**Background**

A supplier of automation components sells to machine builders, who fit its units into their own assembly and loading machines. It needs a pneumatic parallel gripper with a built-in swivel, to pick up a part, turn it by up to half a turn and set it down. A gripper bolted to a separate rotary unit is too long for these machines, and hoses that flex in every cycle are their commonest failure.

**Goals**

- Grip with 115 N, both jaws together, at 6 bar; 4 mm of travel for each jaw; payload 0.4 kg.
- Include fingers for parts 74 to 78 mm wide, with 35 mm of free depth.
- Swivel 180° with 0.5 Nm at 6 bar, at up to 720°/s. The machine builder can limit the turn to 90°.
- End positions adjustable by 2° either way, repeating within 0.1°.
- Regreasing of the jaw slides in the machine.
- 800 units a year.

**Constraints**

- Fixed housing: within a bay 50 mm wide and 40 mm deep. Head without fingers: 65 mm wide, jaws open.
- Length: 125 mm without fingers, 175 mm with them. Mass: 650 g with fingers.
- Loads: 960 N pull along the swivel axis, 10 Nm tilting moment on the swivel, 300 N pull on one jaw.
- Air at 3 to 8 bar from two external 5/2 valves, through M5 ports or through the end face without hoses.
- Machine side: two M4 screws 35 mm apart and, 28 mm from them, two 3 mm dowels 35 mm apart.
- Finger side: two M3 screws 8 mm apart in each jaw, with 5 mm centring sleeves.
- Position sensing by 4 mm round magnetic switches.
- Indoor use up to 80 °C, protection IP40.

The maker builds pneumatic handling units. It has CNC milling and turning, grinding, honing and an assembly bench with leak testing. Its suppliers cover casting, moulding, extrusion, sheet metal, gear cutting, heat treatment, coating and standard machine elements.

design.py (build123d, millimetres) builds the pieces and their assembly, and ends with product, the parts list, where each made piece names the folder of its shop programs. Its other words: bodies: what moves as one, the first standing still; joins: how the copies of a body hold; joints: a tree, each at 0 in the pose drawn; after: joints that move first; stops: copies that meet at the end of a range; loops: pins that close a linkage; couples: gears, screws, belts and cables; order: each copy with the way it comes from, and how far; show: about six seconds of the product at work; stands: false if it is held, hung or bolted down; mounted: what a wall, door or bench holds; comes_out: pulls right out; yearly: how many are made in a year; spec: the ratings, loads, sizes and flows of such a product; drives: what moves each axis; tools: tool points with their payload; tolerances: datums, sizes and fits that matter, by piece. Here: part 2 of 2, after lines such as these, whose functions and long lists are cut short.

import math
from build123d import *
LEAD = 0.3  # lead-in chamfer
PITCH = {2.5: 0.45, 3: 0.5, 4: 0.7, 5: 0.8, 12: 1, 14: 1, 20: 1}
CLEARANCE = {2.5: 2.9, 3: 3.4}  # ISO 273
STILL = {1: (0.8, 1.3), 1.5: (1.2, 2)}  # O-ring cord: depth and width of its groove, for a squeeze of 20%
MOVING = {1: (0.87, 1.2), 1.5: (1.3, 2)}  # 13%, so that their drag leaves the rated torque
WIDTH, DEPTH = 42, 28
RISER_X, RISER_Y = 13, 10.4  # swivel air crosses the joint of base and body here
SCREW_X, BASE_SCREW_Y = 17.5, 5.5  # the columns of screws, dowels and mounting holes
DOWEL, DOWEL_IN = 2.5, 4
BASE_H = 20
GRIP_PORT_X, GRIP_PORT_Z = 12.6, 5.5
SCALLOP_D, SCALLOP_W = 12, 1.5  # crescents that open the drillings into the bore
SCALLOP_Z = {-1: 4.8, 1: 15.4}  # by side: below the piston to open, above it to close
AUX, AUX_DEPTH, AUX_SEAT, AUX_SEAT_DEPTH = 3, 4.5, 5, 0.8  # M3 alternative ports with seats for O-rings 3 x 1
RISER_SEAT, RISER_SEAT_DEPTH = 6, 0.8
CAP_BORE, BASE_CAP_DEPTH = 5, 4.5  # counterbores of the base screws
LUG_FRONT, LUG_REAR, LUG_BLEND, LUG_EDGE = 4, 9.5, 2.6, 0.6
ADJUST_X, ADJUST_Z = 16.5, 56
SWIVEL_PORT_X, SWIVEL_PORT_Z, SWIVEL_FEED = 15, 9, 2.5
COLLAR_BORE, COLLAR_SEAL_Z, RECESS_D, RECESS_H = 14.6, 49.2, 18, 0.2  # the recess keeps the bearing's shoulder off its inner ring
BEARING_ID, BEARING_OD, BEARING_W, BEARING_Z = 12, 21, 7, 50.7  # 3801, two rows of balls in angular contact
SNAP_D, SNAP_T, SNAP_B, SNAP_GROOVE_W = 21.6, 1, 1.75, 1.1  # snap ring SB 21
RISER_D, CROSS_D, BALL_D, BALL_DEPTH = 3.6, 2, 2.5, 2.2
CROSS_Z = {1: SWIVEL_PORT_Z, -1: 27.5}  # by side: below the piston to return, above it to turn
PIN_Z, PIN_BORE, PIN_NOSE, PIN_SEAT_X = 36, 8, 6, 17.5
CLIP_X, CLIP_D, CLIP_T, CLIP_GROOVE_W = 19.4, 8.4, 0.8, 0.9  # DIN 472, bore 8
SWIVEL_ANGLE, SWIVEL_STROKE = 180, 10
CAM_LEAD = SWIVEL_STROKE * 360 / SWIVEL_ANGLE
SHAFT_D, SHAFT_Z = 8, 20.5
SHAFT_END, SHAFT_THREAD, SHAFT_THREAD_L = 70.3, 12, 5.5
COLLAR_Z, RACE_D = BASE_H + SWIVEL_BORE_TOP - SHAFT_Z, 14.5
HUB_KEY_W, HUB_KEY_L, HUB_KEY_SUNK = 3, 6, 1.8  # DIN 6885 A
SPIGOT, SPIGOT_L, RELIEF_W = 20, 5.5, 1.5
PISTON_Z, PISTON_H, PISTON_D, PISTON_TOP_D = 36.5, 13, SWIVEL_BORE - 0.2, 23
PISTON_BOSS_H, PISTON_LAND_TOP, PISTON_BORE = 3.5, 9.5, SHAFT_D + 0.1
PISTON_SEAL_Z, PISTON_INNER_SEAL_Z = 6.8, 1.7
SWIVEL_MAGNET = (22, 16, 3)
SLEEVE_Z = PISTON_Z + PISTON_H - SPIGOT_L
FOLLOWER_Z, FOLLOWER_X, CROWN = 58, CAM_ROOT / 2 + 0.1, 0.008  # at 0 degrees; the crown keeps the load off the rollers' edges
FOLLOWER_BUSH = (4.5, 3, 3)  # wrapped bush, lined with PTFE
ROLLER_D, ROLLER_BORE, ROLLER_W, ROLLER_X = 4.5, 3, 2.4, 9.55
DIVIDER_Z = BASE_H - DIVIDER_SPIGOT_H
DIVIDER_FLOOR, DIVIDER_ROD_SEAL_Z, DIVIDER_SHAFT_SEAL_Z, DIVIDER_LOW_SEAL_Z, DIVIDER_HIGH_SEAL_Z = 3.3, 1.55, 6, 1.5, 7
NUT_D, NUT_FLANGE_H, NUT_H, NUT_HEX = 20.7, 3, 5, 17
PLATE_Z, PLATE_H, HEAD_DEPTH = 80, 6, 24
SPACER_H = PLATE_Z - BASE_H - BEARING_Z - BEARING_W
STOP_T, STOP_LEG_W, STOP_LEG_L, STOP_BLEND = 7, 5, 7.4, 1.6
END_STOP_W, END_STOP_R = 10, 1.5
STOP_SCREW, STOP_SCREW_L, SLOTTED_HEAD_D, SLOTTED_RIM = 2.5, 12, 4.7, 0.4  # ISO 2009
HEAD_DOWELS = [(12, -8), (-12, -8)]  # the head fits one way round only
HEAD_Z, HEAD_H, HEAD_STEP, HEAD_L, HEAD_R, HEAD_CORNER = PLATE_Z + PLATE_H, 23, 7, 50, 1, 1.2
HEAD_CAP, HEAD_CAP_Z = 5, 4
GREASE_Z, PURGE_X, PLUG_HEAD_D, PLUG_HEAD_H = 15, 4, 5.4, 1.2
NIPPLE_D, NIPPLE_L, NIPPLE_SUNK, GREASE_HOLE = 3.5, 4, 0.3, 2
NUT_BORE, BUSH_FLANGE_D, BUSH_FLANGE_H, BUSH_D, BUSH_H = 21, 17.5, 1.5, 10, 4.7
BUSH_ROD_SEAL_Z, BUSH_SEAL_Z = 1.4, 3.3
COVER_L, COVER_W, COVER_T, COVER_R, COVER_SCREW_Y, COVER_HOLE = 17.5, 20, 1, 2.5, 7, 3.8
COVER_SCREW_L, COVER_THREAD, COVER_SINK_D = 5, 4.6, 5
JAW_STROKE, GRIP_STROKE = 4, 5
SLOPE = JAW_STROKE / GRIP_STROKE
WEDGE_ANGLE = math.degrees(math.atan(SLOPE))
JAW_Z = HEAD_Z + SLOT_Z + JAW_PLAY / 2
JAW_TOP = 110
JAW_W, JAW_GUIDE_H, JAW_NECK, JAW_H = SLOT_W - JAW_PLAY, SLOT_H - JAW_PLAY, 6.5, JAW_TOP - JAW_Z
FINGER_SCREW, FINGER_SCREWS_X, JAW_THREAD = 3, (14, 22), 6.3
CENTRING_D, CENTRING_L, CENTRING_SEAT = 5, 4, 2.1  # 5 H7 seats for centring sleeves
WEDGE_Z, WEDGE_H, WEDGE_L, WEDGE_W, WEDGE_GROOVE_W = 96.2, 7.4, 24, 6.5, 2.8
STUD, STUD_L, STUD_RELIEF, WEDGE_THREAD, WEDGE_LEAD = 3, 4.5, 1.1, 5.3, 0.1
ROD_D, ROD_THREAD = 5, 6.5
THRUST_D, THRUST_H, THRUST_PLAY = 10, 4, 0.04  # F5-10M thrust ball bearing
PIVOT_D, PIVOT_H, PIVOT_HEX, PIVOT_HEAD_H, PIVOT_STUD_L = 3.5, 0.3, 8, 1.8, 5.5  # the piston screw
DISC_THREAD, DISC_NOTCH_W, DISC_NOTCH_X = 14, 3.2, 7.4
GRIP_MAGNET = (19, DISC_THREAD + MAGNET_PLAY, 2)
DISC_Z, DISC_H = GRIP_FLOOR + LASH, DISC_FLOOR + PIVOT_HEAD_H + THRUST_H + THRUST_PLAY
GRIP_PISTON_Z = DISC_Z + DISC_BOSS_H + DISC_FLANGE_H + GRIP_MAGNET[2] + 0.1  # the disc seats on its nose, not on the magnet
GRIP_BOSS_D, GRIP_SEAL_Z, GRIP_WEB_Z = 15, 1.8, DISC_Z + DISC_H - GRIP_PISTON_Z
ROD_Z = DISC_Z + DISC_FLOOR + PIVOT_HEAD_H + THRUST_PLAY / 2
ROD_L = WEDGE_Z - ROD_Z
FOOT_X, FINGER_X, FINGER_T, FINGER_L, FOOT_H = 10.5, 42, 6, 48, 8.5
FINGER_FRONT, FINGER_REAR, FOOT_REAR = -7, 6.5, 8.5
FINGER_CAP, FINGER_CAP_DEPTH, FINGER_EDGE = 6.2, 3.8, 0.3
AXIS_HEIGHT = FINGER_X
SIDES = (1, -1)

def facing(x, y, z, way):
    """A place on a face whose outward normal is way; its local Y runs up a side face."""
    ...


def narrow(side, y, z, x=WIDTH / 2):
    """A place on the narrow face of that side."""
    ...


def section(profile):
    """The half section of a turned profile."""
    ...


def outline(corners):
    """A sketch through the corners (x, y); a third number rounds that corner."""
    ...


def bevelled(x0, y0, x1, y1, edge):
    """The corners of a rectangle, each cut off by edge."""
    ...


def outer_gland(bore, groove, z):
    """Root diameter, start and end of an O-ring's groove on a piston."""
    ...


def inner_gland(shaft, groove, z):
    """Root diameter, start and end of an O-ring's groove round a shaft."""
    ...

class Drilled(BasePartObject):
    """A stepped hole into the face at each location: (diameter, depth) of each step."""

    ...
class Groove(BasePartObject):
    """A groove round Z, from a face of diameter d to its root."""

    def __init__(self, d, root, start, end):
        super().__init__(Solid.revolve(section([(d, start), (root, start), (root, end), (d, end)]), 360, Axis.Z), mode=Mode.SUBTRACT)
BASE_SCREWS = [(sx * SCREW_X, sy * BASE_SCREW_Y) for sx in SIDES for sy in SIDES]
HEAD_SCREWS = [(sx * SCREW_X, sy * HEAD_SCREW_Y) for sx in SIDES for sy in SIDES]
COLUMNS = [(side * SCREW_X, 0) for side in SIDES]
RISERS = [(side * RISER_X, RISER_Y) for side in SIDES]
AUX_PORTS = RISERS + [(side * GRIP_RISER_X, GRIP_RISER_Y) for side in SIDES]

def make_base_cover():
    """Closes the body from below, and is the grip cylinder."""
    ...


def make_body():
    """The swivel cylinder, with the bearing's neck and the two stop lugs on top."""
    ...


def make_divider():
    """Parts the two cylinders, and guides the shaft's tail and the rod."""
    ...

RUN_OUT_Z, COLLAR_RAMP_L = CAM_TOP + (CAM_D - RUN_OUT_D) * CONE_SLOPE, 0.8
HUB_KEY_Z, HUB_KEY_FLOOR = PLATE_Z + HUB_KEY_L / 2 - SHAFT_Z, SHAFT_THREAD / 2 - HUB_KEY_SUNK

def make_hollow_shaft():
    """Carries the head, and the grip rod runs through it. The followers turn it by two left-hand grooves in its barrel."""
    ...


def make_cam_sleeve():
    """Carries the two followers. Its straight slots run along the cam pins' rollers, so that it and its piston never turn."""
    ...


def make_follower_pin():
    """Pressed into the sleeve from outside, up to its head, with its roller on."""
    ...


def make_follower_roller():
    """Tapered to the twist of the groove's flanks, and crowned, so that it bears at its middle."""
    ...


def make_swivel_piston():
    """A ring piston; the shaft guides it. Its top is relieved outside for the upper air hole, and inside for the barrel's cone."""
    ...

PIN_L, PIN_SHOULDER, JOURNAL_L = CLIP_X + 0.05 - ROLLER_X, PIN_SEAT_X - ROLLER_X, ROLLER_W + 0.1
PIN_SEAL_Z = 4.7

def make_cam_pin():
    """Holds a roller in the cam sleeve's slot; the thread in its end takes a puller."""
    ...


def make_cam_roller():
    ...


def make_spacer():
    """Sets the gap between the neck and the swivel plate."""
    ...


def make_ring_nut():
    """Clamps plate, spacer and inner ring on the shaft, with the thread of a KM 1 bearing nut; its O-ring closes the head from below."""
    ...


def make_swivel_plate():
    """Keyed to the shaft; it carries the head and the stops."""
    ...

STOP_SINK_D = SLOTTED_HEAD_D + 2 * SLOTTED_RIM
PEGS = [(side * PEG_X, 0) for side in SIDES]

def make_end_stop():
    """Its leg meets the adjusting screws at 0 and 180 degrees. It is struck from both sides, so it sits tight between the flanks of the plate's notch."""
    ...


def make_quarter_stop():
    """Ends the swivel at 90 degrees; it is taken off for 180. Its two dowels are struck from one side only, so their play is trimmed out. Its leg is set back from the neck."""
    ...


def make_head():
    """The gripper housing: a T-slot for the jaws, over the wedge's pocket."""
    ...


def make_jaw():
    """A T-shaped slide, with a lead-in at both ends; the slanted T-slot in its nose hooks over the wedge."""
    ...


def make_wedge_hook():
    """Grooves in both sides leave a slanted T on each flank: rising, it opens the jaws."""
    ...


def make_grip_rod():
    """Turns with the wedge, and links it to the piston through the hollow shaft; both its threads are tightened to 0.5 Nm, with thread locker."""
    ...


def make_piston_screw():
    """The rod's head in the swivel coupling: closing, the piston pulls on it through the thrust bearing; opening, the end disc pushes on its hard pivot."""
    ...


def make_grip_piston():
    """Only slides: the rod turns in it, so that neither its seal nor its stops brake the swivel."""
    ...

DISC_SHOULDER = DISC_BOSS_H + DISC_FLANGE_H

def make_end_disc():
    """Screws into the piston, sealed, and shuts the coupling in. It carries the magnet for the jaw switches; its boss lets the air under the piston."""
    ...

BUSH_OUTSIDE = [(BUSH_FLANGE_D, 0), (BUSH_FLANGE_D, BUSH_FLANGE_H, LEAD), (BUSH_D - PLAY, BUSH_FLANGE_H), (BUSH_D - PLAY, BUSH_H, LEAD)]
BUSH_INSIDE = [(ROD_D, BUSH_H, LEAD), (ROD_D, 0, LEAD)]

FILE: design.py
BUSH_GLAND, BUSH_ROD_GLAND = outer_gland(BUSH_D, STILL[1], BUSH_SEAL_Z), inner_gland(ROD_D, MOVING[1], BUSH_ROD_SEAL_Z)


def make_rod_bush():
    """Guides the rod under the wedge, and keeps the grease in the head."""
    with BuildPart() as bush:
        revolve(section(BUSH_OUTSIDE + BUSH_INSIDE), Axis.Z)
        Groove(BUSH_D, *BUSH_GLAND)
        Groove(0, *BUSH_ROD_GLAND)
    return bush.part


def make_cover_plate():
    with BuildPart() as cover:
        with BuildSketch():
            RectangleRounded(COVER_L, COVER_W, COVER_R)
        extrude(amount=COVER_T)
        with Locations(*[(0, side * COVER_SCREW_Y, COVER_T) for side in SIDES]):
            CounterSinkHole(COVER_HOLE / 2, COVER_SINK_D / 2, counter_sink_angle=90)
    return cover.part


FOOT_CORNERS = bevelled(FOOT_X, FINGER_FRONT, FINGER_X, FOOT_REAR, FINGER_EDGE)
UPRIGHT_CORNERS = bevelled(FINGER_X - FINGER_T, FINGER_FRONT, FINGER_X, FINGER_REAR, FINGER_EDGE)


def make_right_finger():
    with BuildPart() as finger:
        extrude(outline(FOOT_CORNERS), FOOT_H)
        extrude(outline(UPRIGHT_CORNERS), FINGER_L)
        ends = finger.faces().sort_by(Axis.Z)
        chamfer(ends[0].edges() + ends[-1].edges(), FINGER_EDGE)
        with Locations(*[(x, 0, FOOT_H) for x in FINGER_SCREWS_X]):
            Drilled((FINGER_CAP, FINGER_CAP_DEPTH), (CLEARANCE[FINGER_SCREW], FOOT_H), point=False)
        with Locations(*[facing(x, 0, 0, "-Z") for x in FINGER_SCREWS_X]):
            Drilled((CENTRING_D, CENTRING_SEAT), lead=LEAD, point=False)
    return finger.part


def make_left_finger():
    with BuildPart() as finger:
        add(make_right_finger())
        mirror(about=Plane.YZ, mode=Mode.REPLACE)
    return finger.part


# ================================================================ bought parts
def socket(flats, top, depth):
    """The room of a hexagon key."""
    with BuildPart() as key:
        with BuildSketch(Plane.XY.offset(top)):
            RegularPolygon(flats / 2, 6, major_radius=False)
        extrude(amount=-depth)
    return key.part


def make_cap_screw(d, length):
    head, flats = {2.5: (4.5, 2), 3: (5.5, 2.5)}[d]
    with BuildPart() as screw:
        revolve(section([(0, -length), (d, -length, 0.12 * d), (d, 0), (head, 0), (head, d, 0.1 * d), (0, d)]), Axis.Z)
        add(socket(flats, d, 0.55 * d), mode=Mode.SUBTRACT)
    return screw.part


SLOTTED_HEAD_H = SLOTTED_RIM + (SLOTTED_HEAD_D - STOP_SCREW) / 2


def make_slotted_screw(length):
    with BuildPart() as screw:
        revolve(section([(0, -length), (STOP_SCREW, -length, 0.3), (STOP_SCREW, -SLOTTED_HEAD_H), (SLOTTED_HEAD_D, -SLOTTED_RIM), (SLOTTED_HEAD_D, 0), (0, 0)]), Axis.Z)
        Box(0.7, 2 * SLOTTED_HEAD_D, 1.2, mode=Mode.SUBTRACT)
    return screw.part


def make_set_screw(length):
    with BuildPart() as screw:
        revolve(section([(0, -length), (3, -length, 0.36), (3, 0), (0, 0)]), Axis.Z)
        add(socket(1.5, 0, min(0.39 * length, 2)), mode=Mode.SUBTRACT)
    return screw.part


def make_purge_plug():
    with BuildPart() as plug:
        revolve(section([(0, -4.5), (3, -4.5, 0.3), (3, 0), (PLUG_HEAD_D, 0), (PLUG_HEAD_D, PLUG_HEAD_H, 0.2), (0, PLUG_HEAD_H)]), Axis.Z)
        add(socket(1.5, PLUG_HEAD_H, 2), mode=Mode.SUBTRACT)
    return plug.part


def make_lock_nut():
    with BuildPart() as nut:
        with BuildSketch():
            RegularPolygon(2.75, 6, major_radius=False)
        extrude(amount=1.5)
        revolve(section([(3, 0), (5.5, 0), (6.4, 0.35), (6.4, 1.15), (5.5, 1.5), (3, 1.5)]), Axis.Z, mode=Mode.INTERSECT)
    return nut.part


def make_grease_nipple():
    with BuildPart() as nipple:
        revolve(section([(0, -NIPPLE_L), (NIPPLE_D, -NIPPLE_L, 0.3), (NIPPLE_D, 0), (2.9, 0), (1.2, -0.9), (0, -0.9)]), Axis.Z)
        with Locations((0, 0, -1.2)):
            Sphere(0.65)
    return nipple.part


def make_dowel(d, length):
    with BuildPart() as dowel:
        revolve(section([(0, 0), (d, 0, d / 10), (d, length, d / 10), (0, length)]), Axis.Z)
    return dowel.part


def make_ring(outside, bore, height, edge=0.15):
    """A ring magnet, a bearing ring, a bush or a centring sleeve."""
    with BuildPart() as ring:
        revolve(section([(bore, 0), (outside, 0, edge), (outside, height, edge), (bore, height)]), Axis.Z)
    return ring.part


def make_key(width, length):
    with BuildPart() as key:
        with BuildSketch():
            SlotOverall(length, width, rotation=90)
        extrude(amount=width)
    return key.part


def make_o_ring(bore, cord):
    with BuildPart() as ring:
        Torus((bore + cord) / 2, cord / 2)
    return ring.part


def make_ball():
    with BuildPart() as ball:
        Sphere(BALL_D / 2)
    return ball.part


def make_snap_ring():
    with BuildPart() as ring:
        with BuildSketch():
            Circle(SNAP_D / 2)
            Circle(SNAP_D / 2 - SNAP_B, mode=Mode.SUBTRACT)
            Rectangle(SNAP_D, 4, align=(Align.MIN, Align.CENTER), mode=Mode.SUBTRACT)
        extrude(amount=SNAP_T)
    return ring.part


def make_circlip():
    eyes = [(side * 1.6, -2.35) for side in SIDES]
    with BuildPart() as clip:
        with BuildSketch():
            Circle(CLIP_D / 2)
            with Locations((0, -0.25)):
                Circle(3.2, mode=Mode.SUBTRACT)
            with Locations(*eyes):
                Circle(1.15)
            Rectangle(1, CLIP_D, align=(Align.CENTER, Align.MAX), mode=Mode.SUBTRACT)
            with Locations(*eyes):
                Circle(0.5, mode=Mode.SUBTRACT)
        extrude(amount=CLIP_T)
    return clip.part


# ================================================================ assembly
LYING = Pos(0, 0, AXIS_HEIGHT) * Rot(0, -90, 0)


def at(z, x=0, y=0):
    """A place in the module's frame."""
    return LYING * Pos(x, y, z)


def point(z, x=0, y=0):
    return [-z, y, x + AXIS_HEIGHT]


STOP_Z = PLATE_Z + PLATE_H / 2
BUSH_Z = HEAD_Z + NUT_H
COVER_Z = HEAD_Z + HEAD_H
FINGER_HOLES = [side * x for side in SIDES for x in FINGER_SCREWS_X]
ADJUST_L = 10

if __name__ == "__main__":
    cam_pin, roller, circlip, jaw, ball = make_cam_pin(), make_cam_roller(), make_circlip(), make_jaw(), make_ball()
    rod_seal, shaft_seal, pin_seal, riser_seal = make_o_ring(ROD_D, 1), make_o_ring(SHAFT_D, 1.5), make_o_ring(4.2, 1), make_o_ring(4, 1)
    base_screw, head_screw, finger_screw = make_cap_screw(2.5, 20), make_cap_screw(2.5, 8), make_cap_screw(3, 10)
    stop_screw, cover_screw = make_slotted_screw(STOP_SCREW_L), make_slotted_screw(COVER_SCREW_L)
    adjusting_screw, lock_nut, port_plug = make_set_screw(ADJUST_L), make_lock_nut(), make_set_screw(3)
    dowel = make_dowel(DOWEL, 2 * DOWEL_IN)
    follower_pin, follower_roller, follower_bush = make_follower_pin(), make_follower_roller(), make_ring(*FOLLOWER_BUSH)
    centring_sleeve = make_ring(CENTRING_D, 3.2, CENTRING_L, LEAD)
    pins = [LYING * narrow(side, 0, BASE_H + PIN_Z, ROLLER_X) for side in SIDES]
    followers = [LYING * facing(0, side * FOLLOWER_X, FOLLOWER_Z, way) for side, way in zip(SIDES, ("+Y", "-Y"))]
    end_stop = LYING * facing(WIDTH / 2 - STOP_T, 0, STOP_Z, "+X")
    quarter_stop = LYING * facing(0, -HEAD_DEPTH / 2, STOP_Z, "-Y")
    assembly = Compound(children=[
        at(BASE_H) * make_body(),  # Body-1
        at(0) * make_base_cover(),  # Base cover-1
        *[LYING * facing(x, y, BASE_CAP_DEPTH, "-Z") * base_screw for x, y in BASE_SCREWS],  # Base screw
        *[at(BASE_H - DOWEL_IN, x, y) * dowel for x, y in COLUMNS],  # Dowel
        *[at(BASE_H - RISER_SEAT_DEPTH / 2, x, y) * riser_seal for x, y in RISERS],  # Passage seal
        *[LYING * facing(x, y, AUX_SEAT_DEPTH, "-Z") * port_plug for x, y in AUX_PORTS],  # Port plug
        *[LYING * narrow(side, RISER_Y, BASE_H + CROSS_Z[side], WIDTH / 2 - BALL_D / 2 - 0.1) * ball for side in SIDES],  # Sealing ball
        *[LYING * facing(side * ADJUST_X, STOP_LEG_W / 2 + ADJUST_L, BASE_H + ADJUST_Z, "+Y") * adjusting_screw for side in SIDES],  # Adjusting screw
        *[LYING * facing(side * ADJUST_X, LUG_REAR, BASE_H + ADJUST_Z, "+Y") * Rot(0, 0, 30) * lock_nut for side in SIDES],  # Lock nut
        at(DIVIDER_Z) * make_divider(),  # Divider-1
        at(DIVIDER_Z + DIVIDER_HIGH_SEAL_Z) * make_o_ring(23, 1),  # Divider upper seal-1
        at(DIVIDER_Z + DIVIDER_LOW_SEAL_Z) * make_o_ring(20, 1),  # Divider lower seal-1
        at(DIVIDER_Z + DIVIDER_SHAFT_SEAL_Z) * shaft_seal,  # Shaft seal-1
        at(DIVIDER_Z + DIVIDER_ROD_SEAL_Z) * rod_seal,  # Rod seal-1
        *[place * cam_pin for place in pins],  # Cam pin
        *[place * Pos(0, 0, 0.05) * roller for place in pins],  # Cam roller
        *[place * Pos(0, 0, PIN_SEAL_Z) * pin_seal for place in pins],  # Pin seal
        *[place * Pos(0, 0, PIN_L) * circlip for place in pins],  # Circlip
        at(BASE_H + BEARING_Z) * make_ring(BEARING_OD, 15.4, BEARING_W, LEAD),  # Bearing outer ring-1
        at(BASE_H + BEARING_Z) * make_ring(14.9, BEARING_ID, BEARING_W),  # Bearing inner ring-1
        at(BASE_H + BEARING_Z + BEARING_W) * make_snap_ring(),  # Snap ring-1
        at(SHAFT_Z) * make_hollow_shaft(),  # Hollow shaft-1
        at(BASE_H + COLLAR_SEAL_Z) * make_o_ring(RACE_D, 1),  # Collar seal-1
        at(SHAFT_Z) * facing(-HUB_KEY_FLOOR, 0, HUB_KEY_Z, "-X") * make_key(HUB_KEY_W, HUB_KEY_L),  # Plate key-1
        at(PISTON_Z) * make_swivel_piston(),  # Swivel piston-1
        at(PISTON_Z + PISTON_SEAL_Z) * make_o_ring(22, 1.5),  # Swivel piston seal-1
        at(PISTON_Z + PISTON_INNER_SEAL_Z) * shaft_seal,  # Shaft seal-2
        at(PISTON_Z + PISTON_BOSS_H - SWIVEL_MAGNET[2]) * make_ring(*SWIVEL_MAGNET),  # Swivel magnet-1
        at(SLEEVE_Z) * make_cam_sleeve(),  # Cam sleeve-1
        *[place * follower_pin for place in followers],  # Follower pin
        *[place * Pos(0, 0, 0.05) * follower_roller for place in followers],  # Follower roller
        *[place * Pos(0, 0, 0.05) * follower_bush for place in followers],  # Follower bush
        at(PLATE_Z - SPACER_H) * make_spacer(),  # Spacer-1
        at(PLATE_Z) * make_swivel_plate(),  # Swivel plate-1
        at(HEAD_Z) * make_ring_nut(),  # Ring nut-1
        at(HEAD_Z + NUT_FLANGE_H / 2) * make_o_ring(19, 1),  # Ring nut seal-1
        end_stop * make_end_stop(),  # End stop-1
        end_stop * Pos(0, 0, STOP_T) * Rot(0, 0, 20) * stop_screw,  # Stop screw-1
        quarter_stop * make_quarter_stop(),  # Quarter stop-1
        quarter_stop * Pos(0, 0, STOP_T) * Rot(0, 0, -45) * stop_screw,  # Stop screw-2
        at(HEAD_Z) * make_head(),  # Head-1
        *[at(HEAD_Z - DOWEL_IN, x, y) * dowel for x, y in HEAD_DOWELS],  # Dowel
        *[quarter_stop * Pos(x, y, -DOWEL_IN) * dowel for x, y in PEGS],  # Dowel
        *[at(HEAD_Z + HEAD_CAP_Z, x, y) * head_screw for x, y in HEAD_SCREWS],  # Head screw
        at(HEAD_Z) * facing(-PURGE_X, PLUG_HEAD_H - HEAD_DEPTH / 2, GREASE_Z, "-Y") * make_purge_plug(),  # Purge plug-1
        at(HEAD_Z) * facing(PURGE_X, -HEAD_DEPTH / 2, GREASE_Z, "-Y") * make_set_screw(5),  # Grease plug-1
        at(HEAD_Z) * facing(0, HEAD_DEPTH / 2 - NIPPLE_SUNK, GREASE_Z, "+Y") * make_grease_nipple(),  # Grease nipple-1
        at(BUSH_Z) * make_rod_bush(),  # Rod bush-1
        at(BUSH_Z + BUSH_SEAL_Z) * make_o_ring(8, 1),  # Bush seal-1
        at(BUSH_Z + BUSH_ROD_SEAL_Z) * rod_seal,  # Rod seal-2
        at(COVER_Z) * make_cover_plate(),  # Cover plate-1
        *[at(COVER_Z + COVER_T + (STOP_SINK_D - COVER_SINK_D) / 2, 0, side * COVER_SCREW_Y) * Rot(0, 0, -12) * cover_screw for side in SIDES],  # Cover screw
        at(WEDGE_Z) * make_wedge_hook(),  # Wedge hook-1
        at(ROD_Z) * make_grip_rod(),  # Grip rod-1
        at(GRIP_PISTON_Z) * make_grip_piston(),  # Grip piston-1
        at(GRIP_PISTON_Z + GRIP_SEAL_Z) * make_o_ring(18, 1.5),  # Grip piston seal-1
        at(ROD_Z) * make_ring(THRUST_D - 0.2, ROD_D, THRUST_H / 2),  # Thrust bearing lower ring-1
        at(ROD_Z + THRUST_H / 2) * make_ring(THRUST_D, ROD_D + 0.2, THRUST_H / 2),  # Thrust bearing upper ring-1
        at(ROD_Z) * make_piston_screw(),  # Piston screw-1
        at(DISC_Z) * make_end_disc(),  # End disc-1
        at(DISC_Z + DISC_SHOULDER) * make_ring(*GRIP_MAGNET),  # Grip magnet-1
        *[at(JAW_Z) * Rot(0, 0, turn) * jaw for turn in (0, 180)],  # Jaw
        *[at(JAW_TOP - CENTRING_SEAT, x) * centring_sleeve for x in FINGER_HOLES],  # Centring sleeve
        at(JAW_TOP) * make_right_finger(),  # Right finger-1
        at(JAW_TOP) * make_left_finger(),  # Left finger-1
        *[at(JAW_TOP + FOOT_H - FINGER_CAP_DEPTH, x) * finger_screw for x in FINGER_HOLES],  # Finger screw
    ])


# ================================================================ product
TIP, BASE, UP, DOWN, FRONT, REAR = [-1, 0, 0], [1, 0, 0], [0, 0, 1], [0, 0, -1], [0, -1, 0], [0, 1, 0]
ANODISED, BLACKENED, OILED = "#1a1a1d anodised", "blackened steel", "#655951 oiled steel"


def made(name, material, finish, **more):
    return {name: {"folder": name.lower().replace(" ", "_"), "material": material, "finish": finish, **more}}


def thread(male, d, start, end):
    return [{"male": male, "d": d, "pitch": PITCH[d], "from": [0, 0, start], "to": [0, 0, end]}]


def o_ring(size):
    return {"bought": f"ORING {size}", "material": "rubber NBR", "finish": "black rubber"}


def steel_part(name, grams, finish="steel", **more):
    return {"bought": name, "material": "steel", "finish": finish, "grams": grams, **more}


def copies(name, *numbers):
    return [f"{name}-{n}" for n in numbers]


def put(names, way=None, travel=20, **more):
    return {"put": [names] if isinstance(names, str) else names, **({"from": way, "travel": travel} if way else {}), **more}


def group(name, *steps):
    return {"group": name, "steps": list(steps)}


def air(x, z, chamber):
    return {"of": "air", "bar": 6, "in": point(z, x, 1 - DEPTH / 2), "out": chamber}


SCREW_OUT, STOP_OFF = math.ceil((STOP_SCREW_L - STOP_T) / PITCH[STOP_SCREW]) * 360, 2 * STOP_T
FULL_SWIVEL = {"stop screw out": SCREW_OUT, "stop off": STOP_OFF}
LOCKED = [("Ring nut-1", "Hollow shaft-1"), ("Cam sleeve-1", "Swivel piston-1"), ("Grip rod-1", "Wedge hook-1"), ("Piston screw-1", "Grip rod-1"), ("End disc-1", "Grip piston-1"),
          *[(screw, "Swivel plate-1") for screw in copies("Head screw", 1, 2, 3, 4)],
          *zip(copies("Finger screw", 1, 2, 3, 4), copies("Jaw", 1, 1, 2, 2)), *[(screw, "Head-1") for screw in copies("Cover screw", 1, 2)]]
HOOK_WAYS = [[math.cos(math.radians(WEDGE_ANGLE)), 0, side * math.sin(math.radians(WEDGE_ANGLE))] for side in SIDES]
HALF_OPEN = {"Wedge hook-1": [-GRIP_STROKE / 2, 0, 0], "Jaw-1": [0, 0, JAW_STROKE / 2], "Jaw-2": [0, 0, -JAW_STROKE / 2]}
MAIN_BEARING, THRUST_BEARING = "double-row angular contact ball bearing 3801-2Z, 12 x 21 x 7", "thrust ball bearing F5-10M, 5 x 10 x 4"
LUG_THREADS = [{"male": False, "d": 3, "pitch": PITCH[3], "from": [side * ADJUST_X, LUG_FRONT, ADJUST_Z], "to": [side * ADJUST_X, LUG_REAR, ADJUST_Z]} for side in SIDES]

product = {
    "name": "Pneumatic grip-and-swivel module",
    "yearly": 800,
    "pieces": {
        **made("Body", "aluminium 6061-T6", ANODISED, threads=LUG_THREADS),
        **made("Base cover", "aluminium 6061-T6", ANODISED),
        **made("Head", "aluminium 7075-T6", ANODISED),
        **made("Divider", "brass C360", "brass"),
        **made("Hollow shaft", "case-hardening steel 16MnCr5", "steel", threads=thread(True, SHAFT_THREAD, SHAFT_END - SHAFT_THREAD_L, SHAFT_END)),
        **made("Cam sleeve", "alloy steel 42CrMo4", BLACKENED, threads=thread(True, SPIGOT, 0, SPIGOT_L - RELIEF_W)),
        **made("Swivel piston", "aluminium 6061-T6", "aluminium", threads=thread(False, SPIGOT, PISTON_H - SPIGOT_L, PISTON_H)),
        **made("Cam pin", "case-hardening steel 16MnCr5", "steel"),
        **made("Cam roller", "bearing steel 100Cr6", "steel"),
        **made("Follower pin", "case-hardening steel 16MnCr5", "steel"),
        **made("Follower roller", "bearing steel 100Cr6", "steel"),
        **made("Spacer", "steel C45", "steel"),
        **made("Ring nut", "steel C45", BLACKENED, threads=thread(False, SHAFT_THREAD, 0, NUT_H)),
        **made("Swivel plate", "steel C45", BLACKENED),
        **made("End stop", "case-hardening steel 16MnCr5", BLACKENED),
        **made("Quarter stop", "case-hardening steel 16MnCr5", BLACKENED),
        **made("Rod bush", "brass C360", "brass"),
        **made("Cover plate", "stainless steel 304", "stainless steel"),
        **made("Wedge hook", "case-hardening steel 16MnCr5", "steel", threads=thread(False, STUD, 0, WEDGE_THREAD)),
        **made("Jaw", "case-hardening steel 16MnCr5", "#7d7a72 hardened steel"),
        **made("Grip rod", "alloy steel 42CrMo4", "steel", threads=thread(True, STUD, ROD_L + STUD_RELIEF, ROD_L + STUD_L)),
        **made("Piston screw", "case-hardening steel 16MnCr5", "steel", threads=thread(True, STUD, STUD_RELIEF, PIVOT_STUD_L)),
        **made("Grip piston", "brass C360", "brass", threads=thread(False, DISC_THREAD, 0, GRIP_WEB_Z - RELIEF_W)),
        **made("End disc", "phosphor bronze", "bronze", threads=thread(True, DISC_THREAD, DISC_SHOULDER + RELIEF_W, DISC_H)),
        **made("Right finger", "steel C45", OILED),
        **made("Left finger", "steel C45", OILED),
        "Bearing outer ring": steel_part(MAIN_BEARING, 5.5),
        "Bearing inner ring": steel_part(MAIN_BEARING, 3),
        "Thrust bearing upper ring": steel_part(THRUST_BEARING, 0.6),
        "Thrust bearing lower ring": steel_part(THRUST_BEARING, 0.6),
        "Follower bush": steel_part("wrapped bush ISO 3547, steel lined with PTFE, 3 x 4.5 x 3", 0.2),
        "Snap ring": steel_part("snap ring SB 21, 1.75 x 1", 0.8, BLACKENED, flexible=True),
        "Circlip": steel_part("circlip DIN 472 8 x 0.8", 0.2, "zinc steel", flexible=True),
        "Plate key": steel_part("parallel key DIN 6885 A 3 x 3 x 6", 0.4),
        "Centring sleeve": steel_part("centring sleeve 5 h7 x 4, hardened", 0.35),
        "Grease nipple": steel_part("drive-in funnel grease nipple 3.5", 0.3, "zinc steel"),
        "Purge plug": steel_part("blanking plug M3 with hexagon socket", 0.4, "zinc steel", threads=thread(True, 3, 0, -4.5)),
        # The stop screws lock by a polyamide patch, which holds again after the user has moved the quarter stop.
        "Stop screw": steel_part("slotted countersunk screw ISO 2009 M2.5 x 12, A2-70, with locking patch DIN 267-28", 0.5, "stainless steel",
                                 threads=thread(True, 2.5, -SLOTTED_HEAD_H, -STOP_SCREW_L)),
        "Cover screw": steel_part("slotted countersunk screw ISO 2009 M2.5 x 5, A2-70", 0.25, "stainless steel", threads=thread(True, 2.5, -SLOTTED_HEAD_H, -COVER_SCREW_L)),
        "Swivel magnet": {"bought": "ring magnet NdFeB N35H 22 x 16 x 3", "material": "NdFeB", "finish": "nickel", "grams": 4},
        "Grip magnet": {"bought": "ring magnet NdFeB N35H 19 x 14.5 x 2", "material": "NdFeB", "finish": "nickel", "grams": 1.8},
        "Base screw": {"bought": "ISO4762 M2.5x20"},
        "Head screw": {"bought": "ISO4762 M2.5x8", "finish": "zinc steel"},
        "Finger screw": {"bought": "ISO4762 M3x10", "finish": BLACKENED},
        "Adjusting screw": {"bought": "ISO4026 M3x10"},
        "Lock nut": {"bought": "ISO4035 M3", "finish": BLACKENED},
        "Port plug": {"bought": "ISO4026 M3x3"},
        "Grease plug": {"bought": "ISO4026 M3x5"},
        "Dowel": steel_part("hardened dowel pin ISO 8734 2.5 m6 x 8", 0.3),
        "Sealing ball": {"bought": "BALL 2.5"},
        "Passage seal": o_ring("4x1"),
        "Rod seal": o_ring("5x1"),
        "Pin seal": o_ring("4.2x1"),
        "Bush seal": o_ring("8x1"),
        "Shaft seal": o_ring("8x1.5"),
        "Collar seal": o_ring("14.5x1"),
        "Grip piston seal": o_ring("18x1.5"),
        "Divider lower seal": o_ring("20x1"),
        "Ring nut seal": o_ring("19x1"),
        "Swivel piston seal": o_ring("22x1.5"),
        "Divider upper seal": o_ring("23x1"),
    },
    "bodies": {
        "housing": ["Body-1"],
        "head": ["Hollow shaft-1", "Bearing inner ring-1", "Plate key-1", "Spacer-1", "Swivel plate-1",
                 "Ring nut-1", "Ring nut seal-1", "End stop-1", "Stop screw-1", "Head-1", *copies("Dowel", 3, 4), *copies("Head screw", 1, 2, 3, 4),
                 "Purge plug-1", "Grease plug-1", "Grease nipple-1", "Rod bush-1", "Bush seal-1", "Rod seal-2", "Cover plate-1", *copies("Cover screw", 1, 2)],
        "swivel piston": ["Swivel piston-1", "Swivel piston seal-1", "Shaft seal-2", "Swivel magnet-1", "Cam sleeve-1",
                          *copies("Follower pin", 1, 2), *copies("Follower roller", 1, 2), *copies("Follower bush", 1, 2)],
        "grip piston": ["Grip piston-1", "Grip piston seal-1", "End disc-1", "Grip magnet-1", "Thrust bearing upper ring-1"],
        "wedge": ["Wedge hook-1", "Grip rod-1", "Piston screw-1", "Thrust bearing lower ring-1"],
        "right jaw": ["Jaw-1", "Right finger-1", *copies("Centring sleeve", 1, 2), *copies("Finger screw", 1, 2)],
        "left jaw": ["Jaw-2", "Left finger-1", *copies("Centring sleeve", 3, 4), *copies("Finger screw", 3, 4)],
        "quarter stop": ["Quarter stop-1", *copies("Dowel", 5, 6)],
        "quarter stop screw": ["Stop screw-2"],
    },
    "joins": [
        *[[f"Sealing ball-{n}", "Body-1", "press"] for n in (1, 2)],
        *[[f"Dowel-{n}", "Base cover-1", "press"] for n in (1, 2)],
        *[[f"Dowel-{n}", "Swivel plate-1", "press"] for n in (3, 4)],
        *[[f"Dowel-{n}", "Quarter stop-1", "press"] for n in (5, 6)],
        ["End stop-1", "Swivel plate-1", "press"],
        *[[f"Circlip-{n}", "Body-1", "snap"] for n in (1, 2)],
        *[[f"Follower pin-{n}", "Cam sleeve-1", "press"] for n in (1, 2)],
        *[[f"Follower bush-{n}", f"Follower roller-{n}", "press"] for n in (1, 2)],
        ["Snap ring-1", "Body-1", "snap"],
        ["Bearing inner ring-1", "Hollow shaft-1", "press"],
        ["Grease nipple-1", "Head-1", "press"],
        *[[f"Port plug-{n}", "Base cover-1", "glue"] for n in (1, 2, 3, 4)],  # anaerobic thread sealant
        ["Grease plug-1", "Head-1", "glue"],
        # Thread locker on the threads that turn to and fro and stay shut; on the end disc it also seals.
        *[[*pair, "glue"] for pair in LOCKED],
        *[[f"Sealing ball-{n}", "Body-1", "glue"] for n in (1, 2)],  # pressed in with sealant
        # The magnets are centred by their rims and bedded in an elastic glue (MS polymer, for 90 C), which lets their seats grow.
        ["Swivel magnet-1", "Swivel piston-1", "glue"],
        ["Grip magnet-1", "End disc-1", "glue"],
    ],
    "joints": [
        # With the quarter stop on, the head turns 90 degrees, until that stop meets the second adjusting screw; with it taken off, 180.
        # The adjusting screws trim each end by 3 degrees either way; they stand locked at the middle
        {"name": "swivel", "type": "hinge", "on": "housing", "moves": "head", "at": point(BASE_H + BEARING_Z + BEARING_W / 2), "axis": BASE,
         "range": [0, SWIVEL_ANGLE], "after": FULL_SWIVEL},
        {"name": "grip", "type": "slide", "on": "head", "moves": "right jaw", "at": point(JAW_Z + JAW_GUIDE_H / 2, SCREW_X), "axis": UP, "range": [0, JAW_STROKE]},
        {"name": "left jaw", "type": "slide", "on": "head", "moves": "left jaw", "at": point(JAW_Z + JAW_GUIDE_H / 2, -SCREW_X), "axis": DOWN, "range": [0, JAW_STROKE]},
        {"name": "wedge", "type": "slide", "on": "head", "moves": "wedge", "at": point(BUSH_Z), "axis": TIP, "range": [0, GRIP_STROKE]},
        {"name": "grip piston", "type": "slide", "on": "housing", "moves": "grip piston", "at": point(GRIP_PISTON_Z + GRIP_SEAL_Z), "axis": TIP, "range": [0, GRIP_STROKE]},
        {"name": "swivel piston", "type": "slide", "on": "housing", "moves": "swivel piston", "at": point(SLEEVE_Z), "axis": BASE, "range": [0, SWIVEL_STROKE], "after": FULL_SWIVEL},
        {"name": "stop screw out", "type": "screw", "on": "head", "moves": "quarter stop screw", "at": point(STOP_Z, 0, -HEAD_DEPTH / 2), "axis": FRONT,
         "pitch": PITCH[STOP_SCREW], "range": [0, SCREW_OUT], "comes_out": True},
        {"name": "stop off", "type": "slide", "on": "head", "moves": "quarter stop", "at": point(STOP_Z, 0, -HEAD_DEPTH / 2), "axis": FRONT,
         "range": [0, STOP_OFF], "comes_out": True, "after": {"stop screw out": SCREW_OUT}},
    ],
    "couples": [
        {"follows": "swivel", "drive": "swivel piston", "ratio": 360 / CAM_LEAD, "between": ["Hollow shaft-1", "Follower roller-1"], "starts": 2, "left": True},
        {"follows": "grip", "drive": "wedge", "ratio": SLOPE, "between": ["Jaw-1", "Wedge hook-1"]},
        {"follows": "left jaw", "drive": "wedge", "ratio": SLOPE, "between": ["Jaw-2", "Wedge hook-1"]},
    ],
    "loops": [{"between": ["grip piston", "wedge"], "at": point(ROD_Z + THRUST_H / 2), "axis": TIP}],  # the swivel coupling
    "stops": [
        {"joint": "swivel", "at": 0, "between": ["End stop-1", "Adjusting screw-1"]},
        {"joint": "swivel", "at": SWIVEL_ANGLE, "between": ["End stop-1", "Adjusting screw-2"]},
        {"joint": "grip piston", "at": 0, "between": ["End disc-1", "Base cover-1"]},
        {"joint": "grip piston", "at": GRIP_STROKE, "between": ["Grip piston-1", "Divider-1"]},
    ],

    # Supply: air at 6 bar (3 to 8) from two 5/2 valves of the machine, to four M5 ports. Both drives are
    # double-acting pistons; nothing is electric, and no hose or cable crosses the swivel.
    # A pilot-operated check valve with a manual vent, supplied loose, goes into the grip's closing line close to the module.
    # Neither piston turns. Their ratings are less their seals' drag, and their peaks at 8 bar.
    # Swivel: 245 N on a lead of 20 give 0.78 Nm, 0.68 after the followers, and 0.59 after the bearings and the four seals that
    # turn (14.5, 8, 8 and 5), for the rated 0.5 Nm; at 3 bar 0.2 Nm is left. Throttles on the ports hold it to 720 degrees a second.
    # Grip: 183 N on the wedge give 120 N at both jaws together, for the rated 115 N.
    "drives": [
        {"joint": "swivel piston", "by": ["Body-1", "Swivel piston-1"], "rated": 245, "peak": 330, "speed": 40, "brake": False},
        {"joint": "grip piston", "by": ["Base cover-1", "Grip piston-1"], "rated": 183, "peak": 244, "speed": 500, "brake": False},
    ],
    "tools": [{"on": "Head-1", "at": point(JAW_TOP + FINGER_L - 5), "payload_kg": 0.4}],
    "order": [
        put("Body-1"),
        put("Sealing ball-1", UP, 5), put("Sealing ball-2", DOWN, 5),
        put(copies("Adjusting screw", 1, 2), REAR, 14), put(copies("Lock nut", 1, 2), REAR, 8),
        put("Collar seal-1", TIP, 14),
        *[group(f"follower {n}", put(f"Follower roller-{n}"), put(f"Follower bush-{n}", inner, 5), put(f"Follower pin-{n}", outer, 5))
          for n, inner, outer in ((1, FRONT, REAR), (2, REAR, FRONT))],
        group("swivel drive", put("Swivel piston-1"), put("Shaft seal-2", BASE, 8), put("Swivel piston seal-1", TIP, 12), put("Swivel magnet-1", BASE, 8),
              put("Cam sleeve-1", TIP, 8), put("Hollow shaft-1", TIP, 50), put("@follower 1", REAR, 10), put("@follower 2", FRONT, 10)),
        put("@swivel drive", BASE, 75), put(["Bearing inner ring-1", "Bearing outer ring-1"], TIP, 22), put("Snap ring-1", TIP, 16),
        group("upper pin", put("Cam pin-1"), put("Pin seal-1", DOWN, 7), put("Cam roller-1", DOWN, 5)), put("@upper pin", UP, 15), put("Circlip-1", UP, 5),
        group("lower pin", put("Cam pin-2"), put("Pin seal-2", UP, 7), put("Cam roller-2", UP, 5)), put("@lower pin", DOWN, 15), put("Circlip-2", DOWN, 5),
        group("divider", put("Divider-1"), put("Shaft seal-1", TIP, 6), put("Rod seal-1", BASE, 5), put("Divider upper seal-1", TIP, 6), put("Divider lower seal-1", BASE, 6)),
        put("@divider", BASE, 8),
        put("Spacer-1", TIP, 16), put("Plate key-1", DOWN, 20),
        group("plate", put("Swivel plate-1"), put(copies("Dowel", 3, 4), TIP, 6), put("End stop-1", UP, 10), put("Stop screw-1", UP, 14)),
        put("@plate", TIP, 20),
        group("ring nut", put("Ring nut-1"), put("Ring nut seal-1", TIP, 6)), put("@ring nut", TIP, 8),
        group("bush", put("Rod bush-1"), put("Rod seal-2", BASE, 5), put("Bush seal-1", TIP, 5)),
        # The jaws are hooked on the wedge along its flanks. Held half open, the wedge clears the slot's floor, and the head slides over all three.
        group("head", put("Wedge hook-1"), put("Jaw-1", HOOK_WAYS[0], 20), put("Jaw-2", HOOK_WAYS[1], 20), put("Head-1", UP, 55, aside=HALF_OPEN),
              put("Purge plug-1", FRONT, 8), put("Grease plug-1", FRONT, 8), put("Grease nipple-1", REAR, 8), put("@bush", BASE, 12)),
        put("@head", TIP, 10), put(copies("Head screw", 1, 2, 3, 4), TIP, 30),
        # The rod goes up through the shaft with its piston on, and is screwed into the wedge by the piston screw's hexagon.
        group("rod", put("Grip piston-1"), put("Grip piston seal-1", TIP, 6), put("Grip rod-1", TIP, 8),
              put(["Thrust bearing upper ring-1", "Thrust bearing lower ring-1"], BASE, 6), put("Piston screw-1", BASE, 8)),
        put("@rod", BASE, 88),
        group("end disc", put("End disc-1"), put("Grip magnet-1", TIP, 8)), put("@end disc", BASE, 8),
        group("base", put("Base cover-1"), put(copies("Dowel", 1, 2), TIP, 6), put(copies("Passage seal", 1, 2), TIP, 5), put(copies("Port plug", 1, 2, 3, 4), BASE, 6)),
        put("@base", BASE, 25), put(copies("Base screw", 1, 2, 3, 4), BASE, 28),
        put("Cover plate-1", TIP, 5), put(copies("Cover screw", 1, 2), TIP, 8),
        put(copies("Centring sleeve", 1, 2, 3, 4), TIP, 5), put(["Right finger-1", "Left finger-1"], TIP, 6), put(copies("Finger screw", 1, 2, 3, 4), TIP, 55),
        group("quarter stop", put("Quarter stop-1"), put(copies("Dowel", 5, 6), REAR, 6)), put("@quarter stop", FRONT, 12), put("Stop screw-2", FRONT, 14),
    ],
    "show": [
        {"move": {"grip piston": GRIP_STROKE}, "seconds": 0.7}, {"move": {"grip piston": 0}, "seconds": 0.7},
        {"move": {"swivel piston": SWIVEL_STROKE / 2}, "seconds": 1.4},
        {"move": {"grip piston": GRIP_STROKE}, "seconds": 0.7},
        {"move": {"swivel piston": 0}, "seconds": 1.4},
        {"move": {"grip piston": 0}, "seconds": 0.7},
    ],
    # The end stop is struck from both sides, so its notch is held close: both flanks are finished in one pass, and gauged.
    "tolerances": {
        "Swivel plate": {"general": "ISO 2768-mK", "features": [{"at": [WIDTH / 2 - STOP_T / 2, side * END_STOP_W / 2, PLATE_H / 2], "place": 0.02} for side in SIDES]},
    },
    "stands": False,
    "mounted": ["Body-1"],
    "spec": {
        "grams": 570,
        "size": [JAW_TOP + FINGER_L, None, 2 * FINGER_X],
        "ip": 40,
        "loads": [{"in": "Body-1", "bar": 8}, {"in": "Base cover-1", "bar": 8},
                  {"on": "Head-1", "newtons": 960, "way": TIP, "at": point(HEAD_Z + HEAD_STEP)},
                  {"on": "Jaw-1", "newtons": 300, "way": TIP, "at": point(JAW_TOP, SCREW_X)}],
        "work": [{"drive": "grip piston", "by": "fluid", "out": "grip", "travel": JAW_STROKE, "newtons": 115, "rated": 183},  # both jaws together
                 {"drive": "swivel piston", "by": "fluid", "out": "swivel", "travel": SWIVEL_ANGLE, "newtons": 500, "rated": 245}],
        "mates": [["Body-1", "M5"], ["Base cover-1", "M5"], ["Body-1", "M4"]],
        "flows": [
            air(SWIVEL_PORT_X, BASE_H + SWIVEL_PORT_Z, point(PISTON_Z - 4, 9)),  # return to 0 degrees
            air(-SWIVEL_PORT_X, BASE_H + SWIVEL_PORT_Z, point(SHAFT_Z + RUN_OUT_Z + 1, 6.5)),  # turn
            air(GRIP_PORT_X, GRIP_PORT_Z, point(DIVIDER_Z - 2, 7)),  # close
            air(-GRIP_PORT_X, GRIP_PORT_Z, point(SCALLOP_Z[-1] + SCALLOP_W / 2, -9.8)),  # open
        ],
    },
}
